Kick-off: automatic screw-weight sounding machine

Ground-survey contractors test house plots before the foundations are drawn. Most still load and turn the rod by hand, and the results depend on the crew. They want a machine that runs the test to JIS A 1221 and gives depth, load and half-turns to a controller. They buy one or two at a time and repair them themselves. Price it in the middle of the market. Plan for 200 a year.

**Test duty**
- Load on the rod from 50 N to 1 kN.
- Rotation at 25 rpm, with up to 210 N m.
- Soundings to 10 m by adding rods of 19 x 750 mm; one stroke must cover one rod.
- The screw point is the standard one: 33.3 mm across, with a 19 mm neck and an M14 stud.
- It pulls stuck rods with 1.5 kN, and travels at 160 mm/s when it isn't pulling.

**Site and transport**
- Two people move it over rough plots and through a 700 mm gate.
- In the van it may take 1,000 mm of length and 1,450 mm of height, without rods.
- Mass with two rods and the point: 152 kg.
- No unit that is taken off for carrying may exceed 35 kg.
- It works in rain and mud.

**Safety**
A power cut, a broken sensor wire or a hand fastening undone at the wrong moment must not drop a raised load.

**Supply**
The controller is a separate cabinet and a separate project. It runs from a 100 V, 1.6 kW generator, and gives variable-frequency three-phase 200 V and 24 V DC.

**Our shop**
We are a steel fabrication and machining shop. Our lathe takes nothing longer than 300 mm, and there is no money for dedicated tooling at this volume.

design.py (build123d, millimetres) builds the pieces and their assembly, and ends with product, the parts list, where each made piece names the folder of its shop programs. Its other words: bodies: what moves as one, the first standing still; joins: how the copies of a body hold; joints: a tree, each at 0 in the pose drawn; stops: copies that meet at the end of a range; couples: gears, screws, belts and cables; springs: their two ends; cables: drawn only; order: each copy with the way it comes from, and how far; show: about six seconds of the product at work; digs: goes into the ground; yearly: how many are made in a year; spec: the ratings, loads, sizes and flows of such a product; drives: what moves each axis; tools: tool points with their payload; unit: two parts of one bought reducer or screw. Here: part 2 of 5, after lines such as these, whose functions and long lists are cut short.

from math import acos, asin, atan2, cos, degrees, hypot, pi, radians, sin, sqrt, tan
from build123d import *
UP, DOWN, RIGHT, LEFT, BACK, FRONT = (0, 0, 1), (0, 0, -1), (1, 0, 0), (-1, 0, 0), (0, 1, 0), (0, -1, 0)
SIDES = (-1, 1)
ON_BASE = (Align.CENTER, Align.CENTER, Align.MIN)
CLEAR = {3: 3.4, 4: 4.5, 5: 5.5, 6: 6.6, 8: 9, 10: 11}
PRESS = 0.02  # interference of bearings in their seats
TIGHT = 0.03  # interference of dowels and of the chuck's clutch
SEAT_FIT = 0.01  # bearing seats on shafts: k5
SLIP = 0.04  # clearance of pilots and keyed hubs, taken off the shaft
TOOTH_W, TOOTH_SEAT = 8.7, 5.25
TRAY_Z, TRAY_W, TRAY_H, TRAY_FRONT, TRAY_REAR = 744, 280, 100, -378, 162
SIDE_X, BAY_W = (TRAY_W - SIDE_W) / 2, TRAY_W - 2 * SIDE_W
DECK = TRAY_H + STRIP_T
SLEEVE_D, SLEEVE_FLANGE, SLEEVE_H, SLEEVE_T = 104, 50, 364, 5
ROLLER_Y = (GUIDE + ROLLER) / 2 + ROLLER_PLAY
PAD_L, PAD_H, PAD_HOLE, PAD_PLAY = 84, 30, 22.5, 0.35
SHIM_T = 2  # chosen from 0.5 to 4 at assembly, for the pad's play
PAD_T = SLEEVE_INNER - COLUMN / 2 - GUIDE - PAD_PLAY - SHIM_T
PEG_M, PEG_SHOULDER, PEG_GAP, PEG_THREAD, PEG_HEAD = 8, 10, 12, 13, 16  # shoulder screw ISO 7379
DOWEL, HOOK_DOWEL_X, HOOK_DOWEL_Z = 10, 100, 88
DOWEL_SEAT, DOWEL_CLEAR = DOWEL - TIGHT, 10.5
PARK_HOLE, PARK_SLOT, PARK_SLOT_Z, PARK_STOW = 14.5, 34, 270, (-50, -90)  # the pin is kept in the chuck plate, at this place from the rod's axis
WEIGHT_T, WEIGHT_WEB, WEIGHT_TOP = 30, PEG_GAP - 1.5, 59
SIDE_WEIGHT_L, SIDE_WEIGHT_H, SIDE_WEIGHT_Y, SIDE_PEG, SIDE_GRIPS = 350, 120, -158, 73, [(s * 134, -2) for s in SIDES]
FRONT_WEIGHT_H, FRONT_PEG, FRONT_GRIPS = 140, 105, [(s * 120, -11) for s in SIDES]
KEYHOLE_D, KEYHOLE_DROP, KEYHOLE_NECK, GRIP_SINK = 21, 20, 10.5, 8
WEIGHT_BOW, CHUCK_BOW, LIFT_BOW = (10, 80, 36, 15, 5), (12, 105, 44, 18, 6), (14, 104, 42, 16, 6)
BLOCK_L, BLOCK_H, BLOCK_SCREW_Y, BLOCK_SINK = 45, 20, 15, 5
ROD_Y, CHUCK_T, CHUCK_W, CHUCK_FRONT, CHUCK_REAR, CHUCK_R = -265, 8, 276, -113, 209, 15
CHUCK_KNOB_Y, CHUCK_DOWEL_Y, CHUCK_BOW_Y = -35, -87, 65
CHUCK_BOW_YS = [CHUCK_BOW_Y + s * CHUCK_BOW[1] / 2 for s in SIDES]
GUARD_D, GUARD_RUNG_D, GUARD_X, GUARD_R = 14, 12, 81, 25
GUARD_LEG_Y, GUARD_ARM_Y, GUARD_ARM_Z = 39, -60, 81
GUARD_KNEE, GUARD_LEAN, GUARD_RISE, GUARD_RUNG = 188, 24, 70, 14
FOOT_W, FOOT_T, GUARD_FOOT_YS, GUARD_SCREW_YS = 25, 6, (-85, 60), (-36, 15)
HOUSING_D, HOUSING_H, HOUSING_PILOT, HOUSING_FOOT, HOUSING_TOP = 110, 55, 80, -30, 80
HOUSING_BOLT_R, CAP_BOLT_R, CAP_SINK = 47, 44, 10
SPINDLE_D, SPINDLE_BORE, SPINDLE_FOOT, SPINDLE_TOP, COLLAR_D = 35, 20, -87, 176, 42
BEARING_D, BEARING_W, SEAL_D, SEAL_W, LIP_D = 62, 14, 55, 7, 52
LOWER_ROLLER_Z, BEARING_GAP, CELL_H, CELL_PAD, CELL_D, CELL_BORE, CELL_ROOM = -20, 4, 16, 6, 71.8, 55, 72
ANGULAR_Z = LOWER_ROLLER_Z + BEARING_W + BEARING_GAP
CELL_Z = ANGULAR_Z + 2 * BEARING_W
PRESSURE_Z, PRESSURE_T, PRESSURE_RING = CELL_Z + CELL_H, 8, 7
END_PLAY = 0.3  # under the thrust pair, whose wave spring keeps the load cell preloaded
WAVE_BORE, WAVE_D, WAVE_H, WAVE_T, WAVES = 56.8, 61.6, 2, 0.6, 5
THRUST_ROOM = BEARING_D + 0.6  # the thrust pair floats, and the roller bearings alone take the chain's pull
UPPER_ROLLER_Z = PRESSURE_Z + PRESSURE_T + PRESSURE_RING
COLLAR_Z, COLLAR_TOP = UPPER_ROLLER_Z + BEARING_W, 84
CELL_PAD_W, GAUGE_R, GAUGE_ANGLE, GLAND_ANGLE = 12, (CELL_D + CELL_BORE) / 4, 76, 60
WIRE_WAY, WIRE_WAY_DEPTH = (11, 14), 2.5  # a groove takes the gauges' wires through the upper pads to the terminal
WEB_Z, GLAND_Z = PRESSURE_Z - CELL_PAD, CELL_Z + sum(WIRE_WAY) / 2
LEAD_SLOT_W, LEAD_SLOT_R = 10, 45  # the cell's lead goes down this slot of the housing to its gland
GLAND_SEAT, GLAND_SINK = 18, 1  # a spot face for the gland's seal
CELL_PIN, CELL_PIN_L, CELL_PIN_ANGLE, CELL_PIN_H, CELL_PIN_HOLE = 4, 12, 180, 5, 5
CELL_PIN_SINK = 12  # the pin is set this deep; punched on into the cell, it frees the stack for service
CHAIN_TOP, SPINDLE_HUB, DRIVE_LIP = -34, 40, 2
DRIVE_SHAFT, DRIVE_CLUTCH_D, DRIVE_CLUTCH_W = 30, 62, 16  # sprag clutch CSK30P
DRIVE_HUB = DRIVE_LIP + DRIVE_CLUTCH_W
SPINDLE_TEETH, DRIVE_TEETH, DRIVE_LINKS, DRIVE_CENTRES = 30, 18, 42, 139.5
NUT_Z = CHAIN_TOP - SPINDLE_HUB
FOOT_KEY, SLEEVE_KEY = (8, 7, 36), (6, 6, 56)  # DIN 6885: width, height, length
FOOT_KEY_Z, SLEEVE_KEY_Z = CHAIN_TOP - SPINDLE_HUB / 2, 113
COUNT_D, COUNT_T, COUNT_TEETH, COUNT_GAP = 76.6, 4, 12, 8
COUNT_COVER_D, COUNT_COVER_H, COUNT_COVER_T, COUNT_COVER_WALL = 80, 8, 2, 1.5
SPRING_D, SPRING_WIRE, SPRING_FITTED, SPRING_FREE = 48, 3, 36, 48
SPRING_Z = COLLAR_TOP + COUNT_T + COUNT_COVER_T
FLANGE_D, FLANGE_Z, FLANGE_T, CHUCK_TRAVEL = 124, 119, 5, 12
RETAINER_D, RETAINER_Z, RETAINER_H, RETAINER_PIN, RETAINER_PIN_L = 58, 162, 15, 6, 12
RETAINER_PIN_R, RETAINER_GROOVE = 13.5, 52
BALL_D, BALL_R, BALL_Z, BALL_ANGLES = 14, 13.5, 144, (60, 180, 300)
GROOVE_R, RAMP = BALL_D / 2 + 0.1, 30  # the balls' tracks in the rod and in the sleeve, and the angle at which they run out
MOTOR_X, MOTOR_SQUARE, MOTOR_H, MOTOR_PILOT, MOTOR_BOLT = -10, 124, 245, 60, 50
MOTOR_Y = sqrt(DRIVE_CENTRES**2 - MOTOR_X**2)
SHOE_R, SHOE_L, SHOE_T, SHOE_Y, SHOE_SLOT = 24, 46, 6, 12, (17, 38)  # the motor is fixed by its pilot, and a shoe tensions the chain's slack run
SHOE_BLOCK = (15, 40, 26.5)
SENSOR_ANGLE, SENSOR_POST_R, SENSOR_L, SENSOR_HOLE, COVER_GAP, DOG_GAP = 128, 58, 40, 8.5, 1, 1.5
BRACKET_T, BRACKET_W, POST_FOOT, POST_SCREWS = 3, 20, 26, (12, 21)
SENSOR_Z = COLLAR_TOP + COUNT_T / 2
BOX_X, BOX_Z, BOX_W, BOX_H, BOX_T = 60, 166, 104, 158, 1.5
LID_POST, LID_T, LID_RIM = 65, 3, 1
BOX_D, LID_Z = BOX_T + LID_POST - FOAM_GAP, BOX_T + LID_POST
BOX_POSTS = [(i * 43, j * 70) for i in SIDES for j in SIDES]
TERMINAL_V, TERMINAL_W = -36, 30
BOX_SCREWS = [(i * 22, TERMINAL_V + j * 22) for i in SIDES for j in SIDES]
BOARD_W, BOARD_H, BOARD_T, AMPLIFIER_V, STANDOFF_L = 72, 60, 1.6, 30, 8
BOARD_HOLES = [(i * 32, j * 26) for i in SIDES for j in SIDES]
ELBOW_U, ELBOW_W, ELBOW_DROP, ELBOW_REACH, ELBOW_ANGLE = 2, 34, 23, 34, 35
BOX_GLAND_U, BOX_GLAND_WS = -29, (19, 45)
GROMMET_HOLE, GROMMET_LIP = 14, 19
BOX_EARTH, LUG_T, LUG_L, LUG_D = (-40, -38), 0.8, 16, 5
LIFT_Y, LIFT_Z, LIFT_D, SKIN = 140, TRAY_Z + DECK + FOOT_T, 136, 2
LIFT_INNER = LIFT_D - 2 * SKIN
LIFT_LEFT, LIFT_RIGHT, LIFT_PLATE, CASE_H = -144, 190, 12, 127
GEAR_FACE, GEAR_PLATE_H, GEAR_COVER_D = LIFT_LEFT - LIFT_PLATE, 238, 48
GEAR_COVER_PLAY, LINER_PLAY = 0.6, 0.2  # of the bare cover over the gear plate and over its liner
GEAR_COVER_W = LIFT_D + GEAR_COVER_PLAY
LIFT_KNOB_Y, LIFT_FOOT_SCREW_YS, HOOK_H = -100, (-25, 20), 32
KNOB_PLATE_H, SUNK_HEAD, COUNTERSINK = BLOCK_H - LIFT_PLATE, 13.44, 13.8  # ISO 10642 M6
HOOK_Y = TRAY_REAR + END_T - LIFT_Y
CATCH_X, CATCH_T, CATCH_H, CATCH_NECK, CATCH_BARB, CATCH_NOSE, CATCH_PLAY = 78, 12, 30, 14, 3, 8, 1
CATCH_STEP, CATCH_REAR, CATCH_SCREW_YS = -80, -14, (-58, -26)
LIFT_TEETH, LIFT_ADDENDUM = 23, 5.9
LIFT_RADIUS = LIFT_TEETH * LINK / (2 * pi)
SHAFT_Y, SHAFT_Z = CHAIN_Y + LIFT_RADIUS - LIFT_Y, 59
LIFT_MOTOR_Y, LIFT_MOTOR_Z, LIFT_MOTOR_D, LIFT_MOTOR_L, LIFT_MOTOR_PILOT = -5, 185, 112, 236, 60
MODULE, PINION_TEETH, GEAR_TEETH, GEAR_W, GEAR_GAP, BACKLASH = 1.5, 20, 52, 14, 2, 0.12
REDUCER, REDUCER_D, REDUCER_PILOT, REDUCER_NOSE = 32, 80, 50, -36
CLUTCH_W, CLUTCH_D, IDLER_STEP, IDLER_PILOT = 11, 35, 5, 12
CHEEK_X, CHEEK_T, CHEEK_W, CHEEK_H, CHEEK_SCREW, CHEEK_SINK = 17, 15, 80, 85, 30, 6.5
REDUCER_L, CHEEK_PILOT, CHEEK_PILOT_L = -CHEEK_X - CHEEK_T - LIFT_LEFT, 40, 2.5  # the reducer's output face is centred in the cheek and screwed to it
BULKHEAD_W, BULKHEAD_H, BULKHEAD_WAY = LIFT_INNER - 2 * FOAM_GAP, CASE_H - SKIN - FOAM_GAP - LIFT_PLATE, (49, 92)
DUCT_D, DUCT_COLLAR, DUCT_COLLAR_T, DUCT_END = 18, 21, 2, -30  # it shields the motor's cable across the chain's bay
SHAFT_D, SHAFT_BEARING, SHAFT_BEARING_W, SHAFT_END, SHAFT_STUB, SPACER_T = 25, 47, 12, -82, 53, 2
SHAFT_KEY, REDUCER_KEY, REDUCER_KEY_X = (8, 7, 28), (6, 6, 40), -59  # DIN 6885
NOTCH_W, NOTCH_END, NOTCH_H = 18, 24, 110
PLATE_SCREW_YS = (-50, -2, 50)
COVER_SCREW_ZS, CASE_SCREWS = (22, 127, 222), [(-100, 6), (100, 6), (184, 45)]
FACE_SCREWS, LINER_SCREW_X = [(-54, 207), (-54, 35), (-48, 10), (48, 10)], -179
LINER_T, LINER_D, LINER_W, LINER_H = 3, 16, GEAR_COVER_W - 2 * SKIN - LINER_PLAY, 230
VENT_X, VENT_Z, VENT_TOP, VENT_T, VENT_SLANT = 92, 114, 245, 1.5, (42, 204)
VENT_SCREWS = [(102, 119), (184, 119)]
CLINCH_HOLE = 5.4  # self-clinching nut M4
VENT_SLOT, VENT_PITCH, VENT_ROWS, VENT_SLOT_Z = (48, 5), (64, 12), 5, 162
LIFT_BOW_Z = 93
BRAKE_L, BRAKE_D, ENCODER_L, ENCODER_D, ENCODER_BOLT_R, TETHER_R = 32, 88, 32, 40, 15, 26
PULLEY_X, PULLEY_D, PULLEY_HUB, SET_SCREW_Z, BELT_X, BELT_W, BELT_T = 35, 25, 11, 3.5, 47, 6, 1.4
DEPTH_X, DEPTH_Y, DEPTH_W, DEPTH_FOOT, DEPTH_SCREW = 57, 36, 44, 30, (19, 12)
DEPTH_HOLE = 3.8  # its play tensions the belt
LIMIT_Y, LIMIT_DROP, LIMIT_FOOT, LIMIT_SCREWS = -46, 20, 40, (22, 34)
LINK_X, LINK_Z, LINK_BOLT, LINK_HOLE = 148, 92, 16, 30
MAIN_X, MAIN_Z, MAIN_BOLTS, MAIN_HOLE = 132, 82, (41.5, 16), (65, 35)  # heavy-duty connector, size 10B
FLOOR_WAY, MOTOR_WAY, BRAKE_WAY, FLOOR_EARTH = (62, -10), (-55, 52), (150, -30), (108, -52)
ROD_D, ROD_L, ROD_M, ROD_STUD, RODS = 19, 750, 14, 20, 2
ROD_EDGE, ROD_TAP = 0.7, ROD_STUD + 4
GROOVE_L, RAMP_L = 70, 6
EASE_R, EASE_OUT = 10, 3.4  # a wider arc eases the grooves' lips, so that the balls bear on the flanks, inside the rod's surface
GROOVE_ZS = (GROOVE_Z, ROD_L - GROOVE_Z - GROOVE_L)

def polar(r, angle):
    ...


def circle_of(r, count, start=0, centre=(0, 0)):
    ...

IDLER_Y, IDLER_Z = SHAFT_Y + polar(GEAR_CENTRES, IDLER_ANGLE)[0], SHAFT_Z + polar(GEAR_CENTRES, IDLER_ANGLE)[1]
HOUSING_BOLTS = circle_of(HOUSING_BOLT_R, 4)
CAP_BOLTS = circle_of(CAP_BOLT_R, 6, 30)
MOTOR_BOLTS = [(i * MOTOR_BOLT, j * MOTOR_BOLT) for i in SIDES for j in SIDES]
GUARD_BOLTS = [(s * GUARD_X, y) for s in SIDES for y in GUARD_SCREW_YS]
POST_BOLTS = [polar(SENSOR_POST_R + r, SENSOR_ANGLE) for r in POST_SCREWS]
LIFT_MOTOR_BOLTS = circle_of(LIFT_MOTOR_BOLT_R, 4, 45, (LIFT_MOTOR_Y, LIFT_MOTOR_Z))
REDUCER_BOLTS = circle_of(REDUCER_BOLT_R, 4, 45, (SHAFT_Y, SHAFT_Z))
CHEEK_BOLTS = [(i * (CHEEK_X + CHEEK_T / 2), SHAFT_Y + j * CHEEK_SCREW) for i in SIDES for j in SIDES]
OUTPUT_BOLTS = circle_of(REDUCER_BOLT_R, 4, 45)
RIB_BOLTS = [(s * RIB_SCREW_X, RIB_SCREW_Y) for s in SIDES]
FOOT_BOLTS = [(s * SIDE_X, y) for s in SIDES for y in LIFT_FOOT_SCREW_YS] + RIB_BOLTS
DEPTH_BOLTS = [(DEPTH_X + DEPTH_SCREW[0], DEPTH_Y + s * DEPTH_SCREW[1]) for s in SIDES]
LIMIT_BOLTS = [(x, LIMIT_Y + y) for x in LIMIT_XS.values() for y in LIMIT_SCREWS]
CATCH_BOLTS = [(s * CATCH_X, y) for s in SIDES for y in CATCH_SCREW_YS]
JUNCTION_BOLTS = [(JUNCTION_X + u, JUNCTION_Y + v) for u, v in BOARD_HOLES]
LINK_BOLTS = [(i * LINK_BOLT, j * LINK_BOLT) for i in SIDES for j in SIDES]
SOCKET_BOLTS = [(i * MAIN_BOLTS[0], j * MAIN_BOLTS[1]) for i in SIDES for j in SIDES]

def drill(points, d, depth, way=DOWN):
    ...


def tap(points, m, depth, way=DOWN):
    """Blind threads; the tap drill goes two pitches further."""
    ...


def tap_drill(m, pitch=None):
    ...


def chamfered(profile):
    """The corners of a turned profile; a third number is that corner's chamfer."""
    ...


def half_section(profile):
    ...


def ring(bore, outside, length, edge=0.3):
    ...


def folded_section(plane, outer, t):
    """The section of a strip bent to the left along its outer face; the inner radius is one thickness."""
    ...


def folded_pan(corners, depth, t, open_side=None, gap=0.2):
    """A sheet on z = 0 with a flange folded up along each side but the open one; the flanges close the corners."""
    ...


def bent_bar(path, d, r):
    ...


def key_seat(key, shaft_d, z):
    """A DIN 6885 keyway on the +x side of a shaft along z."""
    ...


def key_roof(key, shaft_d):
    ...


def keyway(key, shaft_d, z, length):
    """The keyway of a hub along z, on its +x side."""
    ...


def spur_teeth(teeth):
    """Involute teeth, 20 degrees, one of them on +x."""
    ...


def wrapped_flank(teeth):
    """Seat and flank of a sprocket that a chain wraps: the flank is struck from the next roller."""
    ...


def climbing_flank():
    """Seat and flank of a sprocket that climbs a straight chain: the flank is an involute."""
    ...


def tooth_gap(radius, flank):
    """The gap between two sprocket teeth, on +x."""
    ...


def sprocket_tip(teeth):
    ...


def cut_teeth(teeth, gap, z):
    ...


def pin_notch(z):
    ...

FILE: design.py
def on_two_pins(thick):
    """It hangs on one roller pin; its notch lets the other be set."""
    with BuildPart() as p:
        Box(PAD_L, PAD_H, thick, align=ON_BASE)
        drill([(-ROLLER_Y, 0, thick)], PAD_HOLE, thick)
        extrude(pin_notch(thick), amount=-thick, mode=Mode.SUBTRACT)
    return p.part


def make_slide_pad():
    return on_two_pins(PAD_T)


def make_pad_shim():
    return on_two_pins(SHIM_T)


def keyhole_pockets(peg):
    """Their upper ends lie on the pegs' heads, in the weight's middle plane, so that it hangs plumb."""
    top = (PEG_HEAD - KEYHOLE_D) / 2
    with BuildSketch(Plane.XY.offset(WEIGHT_T)) as s:
        with Locations(*[(side * peg, (top - KEYHOLE_DROP) / 2) for side in SIDES]):
            SlotCenterToCenter(KEYHOLE_DROP + top, KEYHOLE_D, rotation=90)
    return s.sketch


def keyhole_necks(peg):
    with BuildSketch(Plane.XY.offset(WEIGHT_WEB)) as s:
        with Locations(*[(side * peg, -KEYHOLE_DROP / 2) for side in SIDES]):
            SlotCenterToCenter(KEYHOLE_DROP, KEYHOLE_NECK, rotation=90)
    return s.sketch


def grip_bolts(grips):
    return [(u, v + s * WEIGHT_BOW[1] / 2) for u, v in grips for s in SIDES]


def weight(length, height, peg, grips):
    """A steel slab that hangs by two keyholes."""
    with BuildPart() as p:
        with Locations((0, WEIGHT_TOP - height / 2)):
            Box(length, height, WEIGHT_T, align=ON_BASE)
        chamfer(p.faces().sort_by(Axis.Z)[-1].edges(), 1)
        extrude(keyhole_pockets(peg), amount=WEIGHT_WEB - WEIGHT_T, mode=Mode.SUBTRACT)
        extrude(keyhole_necks(peg), amount=-WEIGHT_WEB, mode=Mode.SUBTRACT)
        drill([(s * peg, -KEYHOLE_DROP, WEIGHT_WEB) for s in SIDES], KEYHOLE_D, WEIGHT_WEB)
        drill([(u, v, 0) for u, v in grip_bolts(grips)], CLEAR[5], WEIGHT_T, UP)
        drill([(u, v, 0) for u, v in grip_bolts(grips)], 10, GRIP_SINK, UP)
    return p.part


def make_side_weight():
    return weight(SIDE_WEIGHT_L, SIDE_WEIGHT_H, SIDE_PEG, SIDE_GRIPS)


def make_front_weight():
    return weight(TRAY_W, FRONT_WEIGHT_H, FRONT_PEG, FRONT_GRIPS)


def bow_path(bow):
    return [(0, -bow[1] / 2, 0), (0, -bow[1] / 2, bow[2]), (0, bow[1] / 2, bow[2]), (0, bow[1] / 2, 0)]


def bow_handle(bow):
    d, span, _, r, m = bow
    with BuildPart() as p:
        add(bent_bar(bow_path(bow), d, r))
        tap([(0, s * span / 2, 0) for s in SIDES], m, 2 * m + 2, UP)
    return p.part


def make_weight_handle():
    return bow_handle(WEIGHT_BOW)


def make_chuck_handle():
    return bow_handle(CHUCK_BOW)


def make_lift_handle():
    return bow_handle(LIFT_BOW)


def knob_seat(high):
    with BuildPart() as p:
        Box(FOOT_W, BLOCK_L, high, align=ON_BASE)
        drill([(0, 0, high)], CLEAR[8], high)
        drill([(0, s * BLOCK_SCREW_Y, high) for s in SIDES], CLEAR[4], high)
        drill([(0, s * BLOCK_SCREW_Y, high) for s in SIDES], 8, BLOCK_SINK)
    return p.part


def make_knob_block():
    return knob_seat(BLOCK_H)


def make_knob_plate():
    return knob_seat(KNOB_PLATE_H)


# ---------------------------------------------------------------- chuck unit


def make_chuck_plate():
    with BuildPart() as p:
        with BuildSketch():
            with Locations((0, (CHUCK_FRONT + CHUCK_REAR) / 2)):
                RectangleRounded(CHUCK_W, CHUCK_REAR - CHUCK_FRONT, CHUCK_R)
        extrude(amount=-CHUCK_T)
        drill([(0, 0, 0)], HOUSING_PILOT, CHUCK_T)
        drill([(MOTOR_X, MOTOR_Y, 0)], MOTOR_PILOT, CHUCK_T)
        drill([(*PARK_STOW, 0)], PARK_HOLE, CHUCK_T)
        drill([(u, v, 0) for u, v in HOUSING_BOLTS] + [(MOTOR_X + u, MOTOR_Y + v, 0) for u, v in MOTOR_BOLTS] + [(s * SIDE_X, CHUCK_KNOB_Y, 0) for s in SIDES], CLEAR[8], CHUCK_T)
        drill([(SHOE_SEAT * Pos(Y=s * SHOE_Y)).position for s in SIDES], 6, CHUCK_T, UP)
        drill([(s * SIDE_X, CHUCK_DOWEL_Y, 0) for s in SIDES], DOWEL_CLEAR, CHUCK_T)
        drill([(s * SIDE_X, y, 0) for s in SIDES for y in CHUCK_BOW_YS] + [(u, v, 0) for u, v in GUARD_BOLTS], CLEAR[6], CHUCK_T)
        drill([(i * SIDE_X, CHUCK_KNOB_Y + j * BLOCK_SCREW_Y, 0) for i in SIDES for j in SIDES] + [(u, v, 0) for u, v in POST_BOLTS], 4, CHUCK_T)
    return p.part


def on_lean(length):
    """y and z of a place on the guard's leaning top."""
    return GUARD_LEG_Y + length * sin(radians(GUARD_LEAN)), GUARD_KNEE + length * cos(radians(GUARD_LEAN))


HOOP_SIDE = [(GUARD_LEG_Y, FOOT_T), on_lean(0), on_lean(GUARD_RISE)]
HOOP_PATH = [(-GUARD_X, y, z) for y, z in HOOP_SIDE] + [(GUARD_X, y, z) for y, z in reversed(HOOP_SIDE)]
GUARD_ARM_PATH = [(0, GUARD_ARM_Y, FOOT_T), (0, GUARD_ARM_Y, GUARD_ARM_Z), (0, GUARD_LEG_Y - GUARD_D / 2, GUARD_ARM_Z)]


def make_guard_hoop():
    return bent_bar(HOOP_PATH, GUARD_D, GUARD_R)


def make_guard_arm():
    return bent_bar(GUARD_ARM_PATH, GUARD_RUNG_D, GUARD_R)


def make_guard_rung():
    with BuildPart() as p:
        Cylinder(GUARD_RUNG_D / 2, 2 * GUARD_X - GUARD_D, rotation=(0, 90, 0))
    return p.part


def make_guard_foot():
    with BuildPart() as p:
        with BuildSketch():
            with Locations((0, sum(GUARD_FOOT_YS) / 2)):
                RectangleRounded(FOOT_W, GUARD_FOOT_YS[1] - GUARD_FOOT_YS[0], 3)
        extrude(amount=FOOT_T)
        drill([(0, y, FOOT_T) for y in GUARD_SCREW_YS], 6, FOOT_T)
    return p.part


SPINDLE_HOUSING = [(SEAL_D / 2, HOUSING_FOOT, 0.5), ((HOUSING_PILOT - SLIP) / 2, HOUSING_FOOT, 1), ((HOUSING_PILOT - SLIP) / 2, 0), (HOUSING_D / 2, 0, 0.5), (HOUSING_D / 2, HOUSING_H, 0.5),
                   (CELL_ROOM / 2, HOUSING_H, 0.5), (CELL_ROOM / 2, CELL_Z - 2), (THRUST_ROOM / 2, CELL_Z - 2, 0.5), (THRUST_ROOM / 2, ANGULAR_Z - 1), (BEARING_D / 2, ANGULAR_Z - 2),
                   (BEARING_D / 2, LOWER_ROLLER_Z), (LIP_D / 2, LOWER_ROLLER_Z), (LIP_D / 2, HOUSING_FOOT + SEAL_W), (SEAL_D / 2, HOUSING_FOOT + SEAL_W)]


def make_spindle_housing():
    with BuildPart() as p:
        revolve(half_section(SPINDLE_HOUSING), Axis.Z)
        tap([(u, v, 0) for u, v in HOUSING_BOLTS], 8, 15, UP)
        tap([(u, v, HOUSING_H) for u, v in CAP_BOLTS], 6, 13)
        drill([(*polar(HOUSING_D / 2, GLAND_ANGLE), GLAND_Z)], GLAND_SEAT, GLAND_SINK, (*polar(-1, GLAND_ANGLE), 0))
        drill([(*polar(HOUSING_D / 2, GLAND_ANGLE), GLAND_Z)], 12, HOUSING_D / 2 - BEARING_D / 2, (*polar(-1, GLAND_ANGLE), 0))
        with BuildSketch(Plane.XY.offset(WEB_Z)):
            with PolarLocations(LEAD_SLOT_R / 2, 1, GLAND_ANGLE):
                SlotOverall(LEAD_SLOT_R, LEAD_SLOT_W)
        extrude(amount=HOUSING_H - WEB_Z, mode=Mode.SUBTRACT)
        drill([(*polar(HOUSING_D / 2, CELL_PIN_ANGLE), CELL_Z + CELL_PIN_H)], CLEAR[CELL_PIN], CELL_PIN_SINK, (*polar(-1, CELL_PIN_ANGLE), 0))
        drill([(*polar(HOUSING_D / 2, CELL_PIN_ANGLE), CELL_Z + CELL_PIN_H)], CELL_PIN - PRESS, HOUSING_D / 2 - BEARING_D / 2, (*polar(-1, CELL_PIN_ANGLE), 0))
    return p.part


CAP_FOOT = PRESSURE_Z + PRESSURE_T
HOUSING_CAP = [(BEARING_D / 2, CAP_FOOT, 0.5), ((CELL_ROOM - SLIP) / 2, CAP_FOOT, 0.5), ((CELL_ROOM - SLIP) / 2, HOUSING_H), (HOUSING_D / 2, HOUSING_H, 0.5), (HOUSING_D / 2, HOUSING_TOP, 9),
               (SEAL_D / 2, HOUSING_TOP, 0.5), (SEAL_D / 2, HOUSING_TOP - SEAL_W), (LIP_D / 2, HOUSING_TOP - SEAL_W), (LIP_D / 2, COLLAR_Z), (BEARING_D / 2, COLLAR_Z)]


def make_housing_cap():
    with BuildPart() as p:
        revolve(half_section(HOUSING_CAP), Axis.Z)
        drill([(u, v, HOUSING_TOP) for u, v in CAP_BOLTS], CLEAR[6], HOUSING_TOP - HOUSING_H)
        drill([(u, v, HOUSING_TOP) for u, v in CAP_BOLTS], 11, CAP_SINK)
    return p.part


JOURNAL_R, SLIDE_R = (SPINDLE_D + SEAT_FIT) / 2, (SPINDLE_D - SLIP) / 2
SPINDLE = [(SPINDLE_BORE / 2, SPINDLE_FOOT, 1), (SPINDLE_D / 2, SPINDLE_FOOT, 1), (SPINDLE_D / 2, NUT_Z - 1.5), (16.3, NUT_Z - 1.5), (16.3, NUT_Z + 1.5), (SLIDE_R, NUT_Z + 1.5),
           (SLIDE_R, LOWER_ROLLER_Z), (JOURNAL_R, LOWER_ROLLER_Z), (JOURNAL_R, CELL_Z), (SLIDE_R, CELL_Z), (SLIDE_R, UPPER_ROLLER_Z), (JOURNAL_R, UPPER_ROLLER_Z),
           (JOURNAL_R, COLLAR_Z), (COLLAR_D / 2, COLLAR_Z, 1), (COLLAR_D / 2, COLLAR_TOP, 0.5), (SLIDE_R, COLLAR_TOP), (SLIDE_R, SPINDLE_TOP, 1), (SPINDLE_BORE / 2, SPINDLE_TOP, 1)]
BALL_HOLE, BALL_HOLE_END = BALL_D + 0.25, 9.75  # the drill's point leaves two lips, which stop the ball 0.2 inside its working place; the holes are greased
RETAINER_PIN_Z, RETAINER_PIN_ANGLES = RETAINER_Z + RETAINER_H / 2, (90, 270)
SPINDLE_HOLES = [(a, BALL_Z, BALL_HOLE, BALL_HOLE_END) for a in BALL_ANGLES] + [(a, RETAINER_PIN_Z, RETAINER_PIN + 0.1, RETAINER_PIN_R) for a in RETAINER_PIN_ANGLES]


def make_spindle():
    with BuildPart() as p:
        revolve(half_section(SPINDLE), Axis.Z)
        extrude(key_seat(FOOT_KEY, SPINDLE_D, FOOT_KEY_Z), amount=FOOT_KEY[1], mode=Mode.SUBTRACT)
        extrude(key_seat(SLEEVE_KEY, SPINDLE_D, SLEEVE_KEY_Z), amount=SLEEVE_KEY[1], mode=Mode.SUBTRACT)
        for angle, z, d, r in SPINDLE_HOLES:
            drill([(*polar(r, angle), z)], d, SPINDLE_D / 2, (*polar(1, angle), 0))
            with Locations(Plane((*polar(r, angle), z), z_dir=(*polar(-1, angle), 0))):
                Cone(d / 2, 0, d / 2 / tan(radians(59)), align=ON_BASE, mode=Mode.SUBTRACT)
    return p.part


def plain_ring(profile):
    with BuildPart() as p:
        revolve(half_section(profile), Axis.Z)
    return p.part


SPACER_BORE = SPINDLE_D + 0.2
SHORT_SPACER, LONG_SPACER = ring(SPACER_BORE, COLLAR_D, BEARING_GAP), ring(SPACER_BORE, COLLAR_D, UPPER_ROLLER_Z - CELL_Z)
SEAL_SLEEVE = ring(SPACER_BORE, COLLAR_D, LOWER_ROLLER_Z - CHAIN_TOP, 0.8)
# The wave spring lies round the outer spacer's rim, on which the thrust pair lands when rods are pulled.
OUTER_SPACER = [(CELL_BORE / 2 - 0.5, 0, 0.3), (BEARING_D / 2 - 0.1, 0, 0.3), (BEARING_D / 2 - 0.1, BEARING_GAP - WAVE_H), (WAVE_BORE / 2 - 0.2, BEARING_GAP - WAVE_H),
                (WAVE_BORE / 2 - 0.2, BEARING_GAP - END_PLAY), (CELL_BORE / 2 - 0.5, BEARING_GAP - END_PLAY)]
CELL_RING = [(CELL_BORE / 2, 0, 0.3), (CELL_D / 2, 0, 0.3), (CELL_D / 2, WIRE_WAY[0]), (CELL_D / 2 - WIRE_WAY_DEPTH, WIRE_WAY[0]), (CELL_D / 2 - WIRE_WAY_DEPTH, WIRE_WAY[1]), (CELL_D / 2, WIRE_WAY[1]),
             (CELL_D / 2, CELL_H, 0.3), (CELL_BORE / 2, CELL_H, 0.3)]
PRESSURE_PLATE = [(CELL_BORE / 2, 0, 0.5), (CELL_ROOM / 2 - 0.1, 0, 0.5), (CELL_ROOM / 2 - 0.1, PRESSURE_T, 0.5), (BEARING_D / 2 - 0.1, PRESSURE_T),
                  (BEARING_D / 2 - 0.1, PRESSURE_T + PRESSURE_RING - END_PLAY, 0.5), (CELL_BORE / 2, PRESSURE_T + PRESSURE_RING - END_PLAY, 0.5)]


def make_short_spacer():
    return plain_ring(SHORT_SPACER)


def make_long_spacer():
    return plain_ring(LONG_SPACER)


def make_seal_sleeve():
    return plain_ring(SEAL_SLEEVE)


def make_outer_spacer():
    return plain_ring(OUTER_SPACER)


def make_pressure_plate():
    return plain_ring(PRESSURE_PLATE)


def cell_relief(z, start):
    """One face of the load cell, less its three pads."""
    with BuildSketch(Plane.XY.offset(z)) as s:
        Circle(CELL_D / 2 + 1)
        with PolarLocations(CELL_D / 2, 3, start):
            Rectangle(CELL_D / 2, CELL_PAD_W, mode=Mode.SUBTRACT)
    return s.sketch


def make_load_cell():
    """A ring that bends between three pads above and three below."""
    with BuildPart() as p:
        revolve(half_section(CELL_RING), Axis.Z)
        extrude(cell_relief(0, 60), amount=CELL_PAD, mode=Mode.SUBTRACT)
        extrude(cell_relief(CELL_H, 0), amount=-CELL_PAD, mode=Mode.SUBTRACT)
        drill([(0, 0, CELL_PIN_H)], CELL_PIN_HOLE, CELL_D, (*polar(1, CELL_PIN_ANGLE), 0))
    return p.part


DRIVE_SEAT, CLUTCH_SEAT = (DRIVE_CLUTCH_D - TIGHT) / 2, (CLUTCH_D - PRESS) / 2
SPINDLE_SPROCKET = [(SPINDLE_D / 2, -SPINDLE_HUB, 0.5), (30, -SPINDLE_HUB, 1), (30, -TOOTH_W), (sprocket_tip(SPINDLE_TEETH), -TOOTH_W, 1.5), (sprocket_tip(SPINDLE_TEETH), 0, 1.5), (SPINDLE_D / 2, 0, 0.5)]
DRIVE_SPROCKET = [(DRIVE_SEAT, -DRIVE_HUB, 0.5), (37, -DRIVE_HUB, 1), (37, -TOOTH_W), (sprocket_tip(DRIVE_TEETH), -TOOTH_W, 1.5), (sprocket_tip(DRIVE_TEETH), 0, 1.5), (27, 0, 0.5), (27, -DRIVE_LIP), (DRIVE_SEAT, -DRIVE_LIP)]


def make_spindle_sprocket():
    with BuildPart() as p:
        revolve(half_section(SPINDLE_SPROCKET), Axis.Z)
        cut_teeth(SPINDLE_TEETH, tooth_gap(*wrapped_flank(SPINDLE_TEETH)), -TOOTH_W)
        keyway(FOOT_KEY, SPINDLE_D, -SPINDLE_HUB, SPINDLE_HUB)
    return p.part


def make_drive_sprocket():
    with BuildPart() as p:
        revolve(half_section(DRIVE_SPROCKET), Axis.Z)
        cut_teeth(DRIVE_TEETH, tooth_gap(*wrapped_flank(DRIVE_TEETH)), -TOOTH_W)
    return p.part


def make_chain_shoe():
    """The chain's rollers run over its nose; its screws stand beside the chain, where a straight key reaches them."""
    with BuildPart() as p:
        with BuildSketch() as s:
            with Locations((SHOE_R, 0)):
                Circle(SHOE_R)
                Rectangle(SHOE_R, 2 * SHOE_R, align=(Align.MIN, Align.CENTER), mode=Mode.SUBTRACT)
                Rectangle(SHOE_L - SHOE_R, 2 * SHOE_R, align=(Align.MIN, Align.CENTER))
            fillet(s.vertices().group_by(Axis.X)[-1], 5)
            with Locations(*[(sum(SHOE_SLOT) / 2, side * SHOE_Y) for side in SIDES]):
                SlotCenterToCenter(SHOE_SLOT[1] - SHOE_SLOT[0], CLEAR[6], mode=Mode.SUBTRACT)
        extrude(amount=SHOE_T)
    return p.part


def make_shoe_block():
    with BuildPart() as p:
        Box(*SHOE_BLOCK, align=ON_BASE)
        drill([(0, s * SHOE_Y, 0) for s in SIDES], CLEAR[6], SHOE_BLOCK[2], UP)
    return p.part


def make_count_wheel():
    with BuildPart() as p:
        with BuildSketch():
            Circle(COUNT_D / 2)
            with PolarLocations(COUNT_D / 2, COUNT_TEETH):
                Rectangle(COUNT_GAP, COUNT_GAP, mode=Mode.SUBTRACT)
            Circle(SPINDLE_D / 2 + 0.15, mode=Mode.SUBTRACT)
            Rectangle(key_roof(SLEEVE_KEY, SPINDLE_D), SLEEVE_KEY[0] + 0.2, align=(Align.MIN, Align.CENTER), mode=Mode.SUBTRACT)
        extrude(amount=COUNT_T)
    return p.part


COUNT_COVER = [(20.5, 0), (COUNT_COVER_D / 2 - COUNT_COVER_WALL, 0), (COUNT_COVER_D / 2 - COUNT_COVER_WALL, COUNT_COVER_T - COUNT_COVER_H, 0.3), (COUNT_COVER_D / 2, COUNT_COVER_T - COUNT_COVER_H, 0.3),
               (COUNT_COVER_D / 2, COUNT_COVER_T, 1), (20.5, COUNT_COVER_T, 0.3)]


def make_count_cover():
    """A smooth cup over the count wheel's teeth; the switch reads them through its wall."""
    return plain_ring(COUNT_COVER)


def make_chuck_spring():
    with BuildPart() as p:
        Cylinder(SPRING_D / 2, SPRING_FITTED, align=ON_BASE)
        Cylinder(SPRING_D / 2 - SPRING_WIRE, SPRING_FITTED, align=ON_BASE, mode=Mode.SUBTRACT)
    return p.part


SLEEVE_FOOT, SPRING_SEAT, SLEEVE_R = SPRING_Z + CHUCK_TRAVEL, SPRING_Z + SPRING_FITTED, SPINDLE_D / 2 + 0.03
LOCK_R, FREE_R, TRACK_TOP = BALL_R + GROOVE_R + 0.1, ROD_D / 2 + BALL_D + 0.3, BALL_Z + 3
CHUCK_SLEEVE = [(25, SLEEVE_FOOT, 0.5), (29, SLEEVE_FOOT, 0.5), (29, FLANGE_Z - 8), (37, FLANGE_Z), (FLANGE_D / 2, FLANGE_Z, 1.5), (FLANGE_D / 2, FLANGE_Z + FLANGE_T, 1.5), (34, FLANGE_Z + FLANGE_T), (34, BALL_Z - 6, 3), (28, BALL_Z - 6),
                (28, RETAINER_Z, 1.5), (FREE_R, RETAINER_Z, 0.5), (FREE_R, TRACK_TOP + (FREE_R - LOCK_R) / tan(radians(RAMP))), (LOCK_R, TRACK_TOP), (SLEEVE_R, TRACK_TOP), (SLEEVE_R, SPRING_SEAT, 0.5), (25, SPRING_SEAT)]


def make_chuck_sleeve():
    """Its three tracks fit the balls and hold them in the rod's grooves; pushed down, its wide bore frees them."""
    with BuildPart() as p:
        revolve(half_section(CHUCK_SLEEVE), Axis.Z)
        drill([(*polar(BALL_R, angle), TRACK_TOP) for angle in BALL_ANGLES], 2 * GROOVE_R, TRACK_TOP - SPRING_SEAT)
        with Locations((0, 0, SLEEVE_FOOT)):
            Box(key_roof(SLEEVE_KEY, SPINDLE_D), SLEEVE_KEY[0] + 0.2, RETAINER_Z - SLEEVE_FOOT, align=(Align.MIN, Align.CENTER, Align.MIN), mode=Mode.SUBTRACT)
    return p.part


RETAINER = [(SPACER_BORE / 2, 0, 0.5), (RETAINER_D / 2, 0, 1), (RETAINER_D / 2, RETAINER_H / 2 - 2), (RETAINER_GROOVE / 2, RETAINER_H / 2 - 2), (RETAINER_GROOVE / 2, RETAINER_H / 2 + 2),
            (RETAINER_D / 2, RETAINER_H / 2 + 2), (RETAINER_D / 2, RETAINER_H, 3), (SPACER_BORE / 2, RETAINER_H, 0.5)]


def make_retainer():
    with BuildPart() as p:
        revolve(half_section(RETAINER), Axis.Z)
        drill([(0, RETAINER_D / 2, RETAINER_H / 2)], RETAINER_PIN + 0.1, RETAINER_D, FRONT)
    return p.part


def angle_bracket(width, foot, height):
    """Its upright stands at x = 0, its foot lies along +x."""
    with BuildPart() as p:
        extrude(folded_section(Plane.XZ, [(0, height), (0, 0), (foot, 0)], BRACKET_T), amount=width / 2, both=True)
    return p.part


def make_sensor_post():
    with BuildPart() as p:
        add(angle_bracket(BRACKET_W, POST_FOOT, SENSOR_Z + 9))
        drill([(0, 0, SENSOR_Z)], SENSOR_HOLE, BRACKET_T, RIGHT)
        drill([(x, 0, BRACKET_T) for x in POST_SCREWS], CLEAR[4], BRACKET_T)
    return p.part


def rectangle(w, h):
    return [(-w / 2, -h / 2), (w / 2, -h / 2), (w / 2, h / 2), (-w / 2, h / 2)]

def make_grey_box():
    """Back and sides; top and bottom are welded on all round."""
    outer = [(-BOX_W / 2, BOX_D), (-BOX_W / 2, 0), (BOX_W / 2, 0), (BOX_W / 2, BOX_D)]
    with BuildPart() as p:
        extrude(folded_section(Plane.XZ, outer, BOX_T), amount=BOX_H / 2 - BOX_T, both=True)
        with BuildSketch():
            with Locations((0, TERMINAL_V)):
                RectangleRounded(TERMINAL_W + 2, TERMINAL_W + 2, 1.5)
        extrude(amount=BOX_T, mode=Mode.SUBTRACT)
        drill([(u, v, BOX_T) for u, v in BOX_POSTS], CLEAR[4], BOX_T)
        drill([(u, v, BOX_T) for u, v in BOX_SCREWS], CLEAR[5], BOX_T)
        drill([(u, AMPLIFIER_V + v, BOX_T) for u, v in BOARD_HOLES], 4.2, BOX_T)
        drill([(*BOX_EARTH, BOX_T)], 4, BOX_T)
    return p.part


def make_box_top():
    with BuildPart() as p:
        with BuildSketch() as s:
            Rectangle(BOX_W, BOX_D, align=(Align.CENTER, Align.MIN))
            fillet(s.vertices().group_by(Axis.Y)[0], 2 * BOX_T)
        extrude(amount=BOX_T)
    return p.part


def make_box_bottom():
    with BuildPart() as p:
        add(make_box_top())
        drill([(ELBOW_U, ELBOW_W, BOX_T)], 25.5, BOX_T)
        drill([(BOX_GLAND_U, w, BOX_T) for w in BOX_GLAND_WS], 12.3, BOX_T)
    return p.part


def make_box_lid():
    with BuildPart() as p:
        with BuildSketch():
            RectangleRounded(BOX_W + 2 * LID_RIM, BOX_H + 2 * LID_RIM, LID_RIM)
        extrude(amount=LID_T)
        drill([(u, v, LID_T) for u, v in BOX_POSTS], CLEAR[4], LID_T)
    return p.part


def make_board():
    with BuildPart() as p:
        Box(BOARD_W, BOARD_H, BOARD_T, align=ON_BASE)
        drill([(u, v, BOARD_T) for u, v in BOARD_HOLES], 3.2, BOARD_T)
    return p.part


def make_amplifier_board():
    return make_board()


def make_junction_board():
    return make_board()


# ---------------------------------------------------------------- lift unit


def sunk_holes(points):
    """Through a bar under z = 0, countersunk from below."""
    with Locations(*[Plane((u, v, -FOOT_T), z_dir=DOWN) for u, v in points]):
        CounterSinkHole(CLEAR[6] / 2, COUNTERSINK / 2, FOOT_T, counter_sink_angle=90)


def make_lift_foot():
    with BuildPart() as p:
        with Locations((0, LIFT_KNOB_Y - BLOCK_L / 2)):
            Box(FOOT_W, HOOK_Y + FOOT_T - LIFT_KNOB_Y + BLOCK_L / 2, FOOT_T, align=(Align.CENTER, Align.MIN, Align.MAX))
        drill([(0, LIFT_KNOB_Y, 0)], CLEAR[8], FOOT_T)
        drill([(0, LIFT_KNOB_Y + s * BLOCK_SCREW_Y, 0) for s in SIDES], 4, FOOT_T)
        sunk_holes([(0, y) for y in LIFT_FOOT_SCREW_YS])
    return p.part


def make_lift_hook():
    """It goes over two dowels in the tray's rear plate and holds the rear of the lift unit down."""
    with BuildPart() as p:
        Box(2 * SIDE_X + FOOT_W, HOOK_H, FOOT_T, align=(Align.CENTER, Align.MAX, Align.MIN))
        drill([(s * HOOK_DOWEL_X, HOOK_DOWEL_Z - DECK, FOOT_T) for s in SIDES], DOWEL_CLEAR, FOOT_T)
    return p.part


def make_hook_rib():
    """With the hook it makes an angle, which keeps the floor flat under the sprocket's bearings."""
    with BuildPart() as p:
        with Locations((0, HOOK_Y)):
            Box(2 * SIDE_X - FOOT_W, FOOT_W, FOOT_T, align=(Align.CENTER, Align.MIN, Align.MAX))
        sunk_holes(RIB_BOLTS)
        drill([(*DEPTH_BOLTS[1], 0)], 8, FOOT_T)  # room for a screw of the encoder's bracket
    return p.part


def make_tray_catch():
    """Its barb slides freely through the sleeve's window while the tray rests on its buffers. If the knobs are undone with the tray raised,
    the sleeve sinks 4 mm onto the neck, behind the barb, and the lift unit can't come off."""
    barb, neck = SLEEVE_D / 2 - SLEEVE_T - CATCH_PLAY - LIFT_Y, CATCH_NECK - CATCH_H
    with BuildPart() as p:
        with BuildSketch() as s:
            Polygon(*chamfered([(CATCH_REAR, 0), (CATCH_STEP, 0), (CATCH_STEP, neck), (barb, neck), (barb, neck + CATCH_BARB), (barb - CATCH_NOSE, neck + CATCH_BARB, CATCH_BARB),
                                (barb - CATCH_NOSE, -CATCH_H, CATCH_BARB), (CATCH_REAR, -CATCH_H)]), align=None)
            fillet(s.vertices().sort_by_distance((CATCH_STEP, neck))[0], 4)
        extrude(amount=CATCH_T)
        drill([(y, 0, CATCH_T / 2) for y in CATCH_SCREW_YS], CLEAR[6], CATCH_H, FRONT)
    return p.part


def make_lift_floor():
    """The carriage hangs from its two ears, by the clamp knobs."""
    with BuildPart() as p:
        with BuildSketch() as plan:
            with Locations((LIFT_LEFT, 0)):
                Rectangle(LIFT_RIGHT - LIFT_LEFT, LIFT_INNER, align=(Align.MIN, Align.CENTER))
            with Locations(*[(s * SIDE_X, 0) for s in SIDES]):
                Rectangle(FOOT_W, BLOCK_L / 2 - LIFT_KNOB_Y, align=(Align.CENTER, Align.MAX))
            fillet(plan.vertices().group_by(Axis.Y)[1].filter_by(lambda v: abs(abs(v.X) - SIDE_X) < FOOT_W / 2 + 1), 3)
            with Locations((0, NOTCH_END - LIFT_INNER / 2)):
                RectangleRounded(NOTCH_W, LIFT_INNER, 6, mode=Mode.SUBTRACT)
        extrude(amount=LIFT_PLATE)
        drill([(s * SIDE_X, LIFT_KNOB_Y, LIFT_PLATE) for s in SIDES], CLEAR[8], LIFT_PLATE)
        drill([(i * SIDE_X, LIFT_KNOB_Y + j * BLOCK_SCREW_Y, LIFT_PLATE) for i in SIDES for j in SIDES], CLEAR[4], LIFT_PLATE)
        drill([(u, v, LIFT_PLATE) for u, v in CHEEK_BOLTS], CLEAR[6], LIFT_PLATE)
        drill([(u, v, LIFT_PLATE) for u, v in DEPTH_BOLTS], DEPTH_HOLE, LIFT_PLATE)
        drill([(u, v, LIFT_PLATE) for u, v in FOOT_BOLTS + CATCH_BOLTS], 6, LIFT_PLATE)
        drill([(u, v, LIFT_PLATE) for u, v in LIMIT_BOLTS + [FLOOR_EARTH]], 4, LIFT_PLATE)
        drill([(u, v, LIFT_PLATE) for u, v in JUNCTION_BOLTS], 3, LIFT_PLATE)
        drill([(*FLOOR_WAY, LIFT_PLATE)], GROMMET_HOLE, LIFT_PLATE)
        tap([(LIFT_LEFT, y, LIFT_PLATE / 2) for y in PLATE_SCREW_YS], 6, 15, RIGHT)
        for s in SIDES:
            tap([(x, s * LIFT_INNER / 2, z) for x, z in CASE_SCREWS[:2]], 4, 10, (0, -s, 0))
    return p.part


def make_gear_plate():
    with BuildPart() as p:
        Box(LIFT_INNER, GEAR_PLATE_H, LIFT_PLATE, align=(Align.CENTER, Align.MIN, Align.MIN))
        drill([(SHAFT_Y, SHAFT_Z, 0)], REDUCER_PILOT, LIFT_PLATE, UP)
        drill([(LIFT_MOTOR_Y, LIFT_MOTOR_Z, 0)], LIFT_MOTOR_PILOT, LIFT_PLATE, UP)
        drill([(IDLER_Y, IDLER_Z, 0)], IDLER_PILOT, LIFT_PLATE, UP)
        drill([(u, v, 0) for u, v in LIFT_MOTOR_BOLTS + REDUCER_BOLTS] + [(y, LIFT_PLATE / 2, 0) for y in PLATE_SCREW_YS], CLEAR[6], LIFT_PLATE, UP)
        drill([(u, v, 0) for u, v in LIFT_MOTOR_BOLTS + REDUCER_BOLTS], 11, 6, UP)
        for s in SIDES:
            tap([(s * LIFT_INNER / 2, z, LIFT_PLATE / 2) for z in COVER_SCREW_ZS], 4, 10, (-s, 0, 0))
    return p.part


CHEEK_FOOT = LIFT_PLATE - SHAFT_Z


def shaft_plate(width, height, middle):
    """It stands on the floor and holds one bearing of the sprocket shaft."""
    with BuildPart() as p:
        with Locations((middle, CHEEK_FOOT)):
            Box(width, height, CHEEK_T, align=(Align.CENTER, Align.MIN, Align.MIN))
        drill([(0, 0, 0)], SHAFT_BEARING - PRESS, SHAFT_BEARING_W, UP)
        drill([(0, 0, 0)], CHEEK_PILOT, CHEEK_T, UP)
        tap([(s * CHEEK_SCREW, CHEEK_FOOT, CHEEK_T / 2) for s in SIDES], 6, 15, BACK)
    return p.part


def make_bearing_cheek():
    """The reducer's pilot and the bearing's seat are bored in line."""
    with BuildPart() as p:
        add(shaft_plate(CHEEK_W, CHEEK_H, 0))
        drill([(u, v, 0) for u, v in OUTPUT_BOLTS], CLEAR[6], CHEEK_T, UP)
        drill([(u, v, 0) for u, v in OUTPUT_BOLTS], 11, CHEEK_SINK, UP)
    return p.part


def make_bulkhead():
    """It parts the chain's open bay from the electrics."""
    with BuildPart() as p:
        add(shaft_plate(BULKHEAD_W, BULKHEAD_H, -SHAFT_Y))
        drill([(BULKHEAD_WAY[0] - SHAFT_Y, BULKHEAD_WAY[1] - SHAFT_Z, 0)], DUCT_D, CHEEK_T, UP)
    return p.part


DUCT_SEAT, DUCT_TOP = DUCT_D / 2 + PRESS, CHEEK_X + CHEEK_T + DUCT_COLLAR_T
CABLE_DUCT = [(GROMMET_HOLE / 2, DUCT_END, 1), (DUCT_D / 2 - 0.3, DUCT_END, 0.3), (DUCT_D / 2 - 0.3, CHEEK_X - 1), (DUCT_SEAT, CHEEK_X), (DUCT_SEAT, CHEEK_X + CHEEK_T), (DUCT_COLLAR / 2, CHEEK_X + CHEEK_T),
              (DUCT_COLLAR / 2, DUCT_TOP, 0.3), (GROMMET_HOLE / 2, DUCT_TOP, 0.5)]


def make_cable_duct():
    return plain_ring(CABLE_DUCT)


def make_end_plate():
    with BuildPart() as p:
        with BuildSketch() as s:
            with Locations((0, LIFT_PLATE)):
                Rectangle(LIFT_INNER, CASE_H - SKIN - LIFT_PLATE, align=(Align.CENTER, Align.MIN))
            fillet(s.vertices().group_by(Axis.Y)[-1], SKIN + 0.5)
        extrude(amount=LIFT_PLATE)
        drill([(s * LIFT_BOW[1] / 2, LIFT_BOW_Z, 0) for s in SIDES], CLEAR[6], LIFT_PLATE, UP)
        for s in SIDES:
            tap([(s * LIFT_INNER / 2, z, LIFT_PLATE / 2) for _, z in (CASE_SCREWS[2], VENT_SCREWS[1])], 4, 10, (-s, 0, 0))
    return p.part


SHAFT_R, SHAFT_SEAT, CIRCLIP_T = (SHAFT_D + SEAT_FIT) / 2, CHEEK_X + SHAFT_BEARING_W, 1.2
SPROCKET_SHAFT = [(0, SHAFT_END), (10 - SLIP / 2, SHAFT_END, 1), (10 - SLIP / 2, REDUCER_NOSE), (SHAFT_R, REDUCER_NOSE, 1), (SHAFT_R, -SHAFT_SEAT - 1.3), (11.95, -SHAFT_SEAT - 1.3), (11.95, -SHAFT_SEAT),
                  (SHAFT_R, -SHAFT_SEAT), (SHAFT_R, SHAFT_SEAT), (15, SHAFT_SEAT), (15, PULLEY_X, 0.5), (6 - SLIP / 2, PULLEY_X), (6 - SLIP / 2, SHAFT_STUB, 0.5), (0, SHAFT_STUB)]
SHAFT_SPACER = ring(SHAFT_D + 0.2, 31, SPACER_T, 0.2)
LIFT_HUB, LIFT_TIP = CHEEK_X - SPACER_T, round(LIFT_RADIUS + LIFT_ADDENDUM)
LIFT_SPROCKET = [((SHAFT_D + SLIP) / 2, -LIFT_HUB, 0.5), (24, -LIFT_HUB, 1), (24, -TOOTH_W / 2), (LIFT_TIP, -TOOTH_W / 2, 1.5), (LIFT_TIP, TOOTH_W / 2, 1.5), (24, TOOTH_W / 2), (24, LIFT_HUB, 1), ((SHAFT_D + SLIP) / 2, LIFT_HUB, 0.5)]
LIFT_TURN = 180 - 180 / LIFT_TEETH  # a tooth stands between two rollers


def make_sprocket_shaft():
    with BuildPart() as p:
        revolve(half_section(SPROCKET_SHAFT), Axis.Z)
        extrude(key_seat(SHAFT_KEY, SHAFT_D, 0), amount=SHAFT_KEY[1], mode=Mode.SUBTRACT)
        extrude(key_seat(REDUCER_KEY, 20, REDUCER_KEY_X), amount=REDUCER_KEY[1], mode=Mode.SUBTRACT)
    return p.part


def make_shaft_spacer():
    return plain_ring(SHAFT_SPACER)


def make_lift_sprocket():
    with BuildPart() as p:
        revolve(half_section(LIFT_SPROCKET), Axis.Z)
        cut_teeth(LIFT_TEETH, tooth_gap(*climbing_flank()), -TOOTH_W / 2)
        keyway(SHAFT_KEY, SHAFT_D, -LIFT_HUB, 2 * LIFT_HUB)
    return p.part


MOTOR_SHAFT, MOTOR_KEY, CLUTCH_HUB = 14, (5, 5, 12), 2 * CLUTCH_W + 2
PINION_TIP, GEAR_TIP = MODULE * (PINION_TEETH / 2 + 1), MODULE * (GEAR_TEETH / 2 + 1)
PINION = [(MOTOR_SHAFT / 2, -GEAR_W, 0.5), (PINION_TIP, -GEAR_W), (PINION_TIP, 0), (MOTOR_SHAFT / 2, 0, 0.5)]
IDLER = [(CLUTCH_SEAT, -GEAR_W, 0.5), (GEAR_TIP, -GEAR_W), (GEAR_TIP, 0), (15, 0, 0.5), (15, CLUTCH_W - GEAR_W), (CLUTCH_SEAT, CLUTCH_W - GEAR_W)]
CLUTCH_GEAR = [(CLUTCH_SEAT, -CLUTCH_HUB, 0.5), (23, -CLUTCH_HUB, 1), (23, -GEAR_W), (GEAR_TIP, -GEAR_W), (GEAR_TIP, 0), (15, 0, 0.5), (15, 2 * CLUTCH_W - CLUTCH_HUB), (CLUTCH_SEAT, 2 * CLUTCH_W - CLUTCH_HUB)]
IDLER_END = -IDLER_STEP - CLUTCH_W
IDLER_PIN = [(2.5, IDLER_END, 0.3), (7.5, IDLER_END, 0.5), (7.5, -IDLER_STEP), (10, -IDLER_STEP, 0.3), (10, 0, 0.3), ((IDLER_PILOT + 2 * PRESS) / 2, 0), ((IDLER_PILOT + 2 * PRESS) / 2, LIFT_PLATE - 1, 0.5), (0, LIFT_PLATE - 1),
             (0, IDLER_END + 14), (tap_drill(5) / 2, IDLER_END + 14), (tap_drill(5) / 2, IDLER_END + 12), (2.5, IDLER_END + 12)]


def spur_gear(profile, teeth):
    with BuildPart() as p:
        extrude(spur_teeth(teeth), amount=GEAR_W, dir=DOWN)
        Cylinder(MODULE * (teeth / 2 - 2), GEAR_W, align=(Align.CENTER, Align.CENTER, Align.MAX), mode=Mode.SUBTRACT)
        revolve(half_section([(min(r, MODULE * (teeth / 2 - 1.5)), *rest) for r, *rest in profile]), Axis.Z)
    return p.part


def make_pinion():
    with BuildPart() as p:
        add(spur_gear(PINION, PINION_TEETH))
        keyway(MOTOR_KEY, MOTOR_SHAFT, -GEAR_W, GEAR_W)
    return p.part


def make_idler():
    return spur_gear(IDLER, GEAR_TEETH)


def make_clutch_gear():
    return spur_gear(CLUTCH_GEAR, GEAR_TEETH)


def make_idler_pin():
    return plain_ring(IDLER_PIN)


def make_encoder_bracket():
    axis = SHAFT_Z - LIFT_PLATE
    with BuildPart() as p:
        add(angle_bracket(DEPTH_W, DEPTH_FOOT, axis + 22))
        drill([(0, 0, axis)], 20.2, BRACKET_T, RIGHT)
        drill([(0, u, axis + v) for u, v in circle_of(ENCODER_BOLT_R, 3, 90)], CLEAR[3], BRACKET_T, RIGHT)
        drill([(DEPTH_SCREW[0], s * DEPTH_SCREW[1], BRACKET_T) for s in SIDES], 3, BRACKET_T)
    return p.part


def make_limit_bracket():
    with BuildPart() as p:
        add(angle_bracket(BRACKET_W, LIMIT_FOOT, LIMIT_DROP + 9))
        drill([(0, 0, LIMIT_DROP)], SENSOR_HOLE, BRACKET_T, RIGHT)
        drill([(x, 0, BRACKET_T) for x in LIMIT_SCREWS], CLEAR[4], BRACKET_T)
    return p.part


def make_lift_housing():
    """One hood without a seam, bedded in sealant on the floor's edges and the end plate."""
    front, rear = -LIFT_D / 2, LIFT_D / 2
    with BuildPart() as p:
        extrude(folded_section(Plane.YZ.offset(LIFT_LEFT), [(rear, 0), (rear, CASE_H), (front, CASE_H), (front, 0)], SKIN), amount=LIFT_RIGHT - LIFT_LEFT, dir=RIGHT)
        with BuildSketch(Plane.XZ.offset(-front)):
            RectangleRounded(NOTCH_W + 6, 2 * NOTCH_H, 4)
            with Locations(*[(s * (SIDE_X + 2), 0) for s in SIDES]):
                Rectangle(FOOT_W + 13, 2 * LIFT_PLATE)  # for the floor's ears
        extrude(amount=-SKIN, mode=Mode.SUBTRACT)
        with BuildSketch(Plane.XZ.offset(-rear)):
            with Locations((MAIN_X, MAIN_Z)):
                RectangleRounded(*MAIN_HOLE, 2)
        extrude(amount=SKIN, mode=Mode.SUBTRACT)
        drill([(MAIN_X + u, rear, MAIN_Z + v) for u, v in SOCKET_BOLTS], CLEAR[4], SKIN, FRONT)
        drill([(LINK_X, front, LINK_Z)], LINK_HOLE, SKIN, BACK)
        drill([(LINK_X + u, front, LINK_Z + v) for u, v in LINK_BOLTS], CLEAR[3], SKIN, BACK)
        drill([(x, front, z) for x, z in CASE_SCREWS + VENT_SCREWS[1:]], CLEAR[4], LIFT_D, BACK)
        drill([(x, front, z) for x, z in VENT_SCREWS[:1]], CLINCH_HOLE, LIFT_D, BACK)
        drill([(*MOTOR_WAY, CASE_H)], 16.3, SKIN)
        drill([(*BRAKE_WAY, CASE_H)], GROMMET_HOLE, SKIN)
    return p.part


COVER_FACE = LIFT_LEFT - GEAR_COVER_D


def make_gear_cover():
    height = GEAR_PLATE_H + GEAR_COVER_PLAY + 2 * SKIN
    with BuildPart() as p:
        add(folded_pan(rectangle(GEAR_COVER_W, height), GEAR_COVER_D, SKIN))
        drill([(s * LIFT_BOW[1] / 2, LIFT_BOW_Z - GEAR_PLATE_H / 2, SKIN) for s in SIDES], CLEAR[6], SKIN)
        drill([(y, z - GEAR_PLATE_H / 2, SKIN) for y, z in FACE_SCREWS], CLEAR[4], SKIN)
        drill([(GEAR_COVER_W / 2, z - GEAR_PLATE_H / 2, x - COVER_FACE) for z in COVER_SCREW_ZS for x in (LIFT_LEFT - LIFT_PLATE / 2, LINER_SCREW_X)], CLEAR[4], GEAR_COVER_W, LEFT)
    return p.part


def make_cover_liner():
    """A channel inside the gear cover, which carries the handle."""
    outer = [(-LINER_W / 2, LINER_D), (-LINER_W / 2, 0), (LINER_W / 2, 0), (LINER_W / 2, LINER_D)]
    with BuildPart() as p:
        extrude(folded_section(Plane.XZ, outer, LINER_T), amount=LINER_H / 2, both=True)
        drill([(s * LIFT_BOW[1] / 2, LIFT_BOW_Z - GEAR_PLATE_H / 2, LINER_T) for s in SIDES], CLEAR[6], LINER_T)
        drill([(y, z - GEAR_PLATE_H / 2, LINER_T) for y, z in FACE_SCREWS], 4, LINER_T)
        drill([(LINER_W / 2, z - GEAR_PLATE_H / 2, LINER_SCREW_X - COVER_FACE - SKIN) for z in COVER_SCREW_ZS], 4, LINER_W, LEFT)
    return p.part


VENT_FACE, VENT_HALF = LIFT_RIGHT + 1 + VENT_T, LIFT_D / 2 + 0.1 + VENT_T


def make_vented_cover():
    """Its x points to the front of the machine."""
    half = VENT_HALF
    corners = [(-half, VENT_Z), (half, VENT_Z), (half, VENT_TOP), (-VENT_SLANT[0], VENT_TOP), (-half, VENT_SLANT[1])]
    with BuildPart() as p:
        add(folded_pan(corners, VENT_FACE - VENT_X, VENT_T, open_side=0))
        with BuildSketch():
            with Locations((0, VENT_SLOT_Z)):
                with GridLocations(*VENT_PITCH, 2, VENT_ROWS):
                    SlotOverall(*VENT_SLOT)
        extrude(amount=VENT_T, mode=Mode.SUBTRACT)
        drill([(half, z, VENT_FACE - x) for x, z in VENT_SCREWS], CLEAR[4], 2 * half, LEFT)
    return p.part


# ---------------------------------------------------------------- rod


ROD_LEAD = ROD_EDGE / tan(radians(RAMP))  # its tapered ends push the balls aside as it enters the chuck
ROD = [(0, 0), (ROD_D / 2 - ROD_EDGE, 0), (ROD_D / 2, ROD_LEAD), (ROD_D / 2, ROD_L - ROD_LEAD), (ROD_D / 2 - ROD_EDGE, ROD_L), (0, ROD_L)]


EASE_BACK = EASE_OUT * tan(radians(RAMP / 2))


def ball_track(r, back=0):
    """What a ball sweeps along a groove and up its two ramps; back shortens it at both ends."""
    with BuildPart() as p:
        with BuildSketch(Plane.XZ):
            with Locations((0, GROOVE_L / 2)):
                SlotCenterToCenter(GROOVE_L - 2 * back, 2 * r, rotation=90)
            split(bisect_by=Plane.YZ)
        revolve(axis=Axis.Z)
        with Locations(Pos(Z=back) * Rot(Y=180 - RAMP), Pos(Z=GROOVE_L - back) * Rot(Y=RAMP)):
            Cylinder(r, RAMP_L, align=ON_BASE)
    return p.part


def make_rod():
    """It has three hardened grooves at each end; the chuck's balls press on their lower ramps and pull on their upper ones."""
    groove, ease = ball_track(GROOVE_R), ball_track(EASE_R, EASE_BACK)
    with BuildPart() as p:
        revolve(half_section(ROD), Axis.Z)
        tap([(0, 0, 0)], ROD_M, ROD_TAP, UP)
        tap([(0, 0, ROD_L)], ROD_M, ROD_TAP)
        with Locations(*[(0, 0, z) for z in GROOVE_ZS]):
            with PolarLocations(BALL_R, 3):
                add(groove, mode=Mode.SUBTRACT)
            with PolarLocations(BALL_R + EASE_OUT, 3):
                add(ease, mode=Mode.SUBTRACT)
    return p.part


# ---------------------------------------------------------------- standard parts


def hexagon(af, z=0):
    with BuildSketch(Plane.XY.offset(z)) as s:
        RegularPolygon(af / 2, 6, major_radius=False)
    return s.sketch
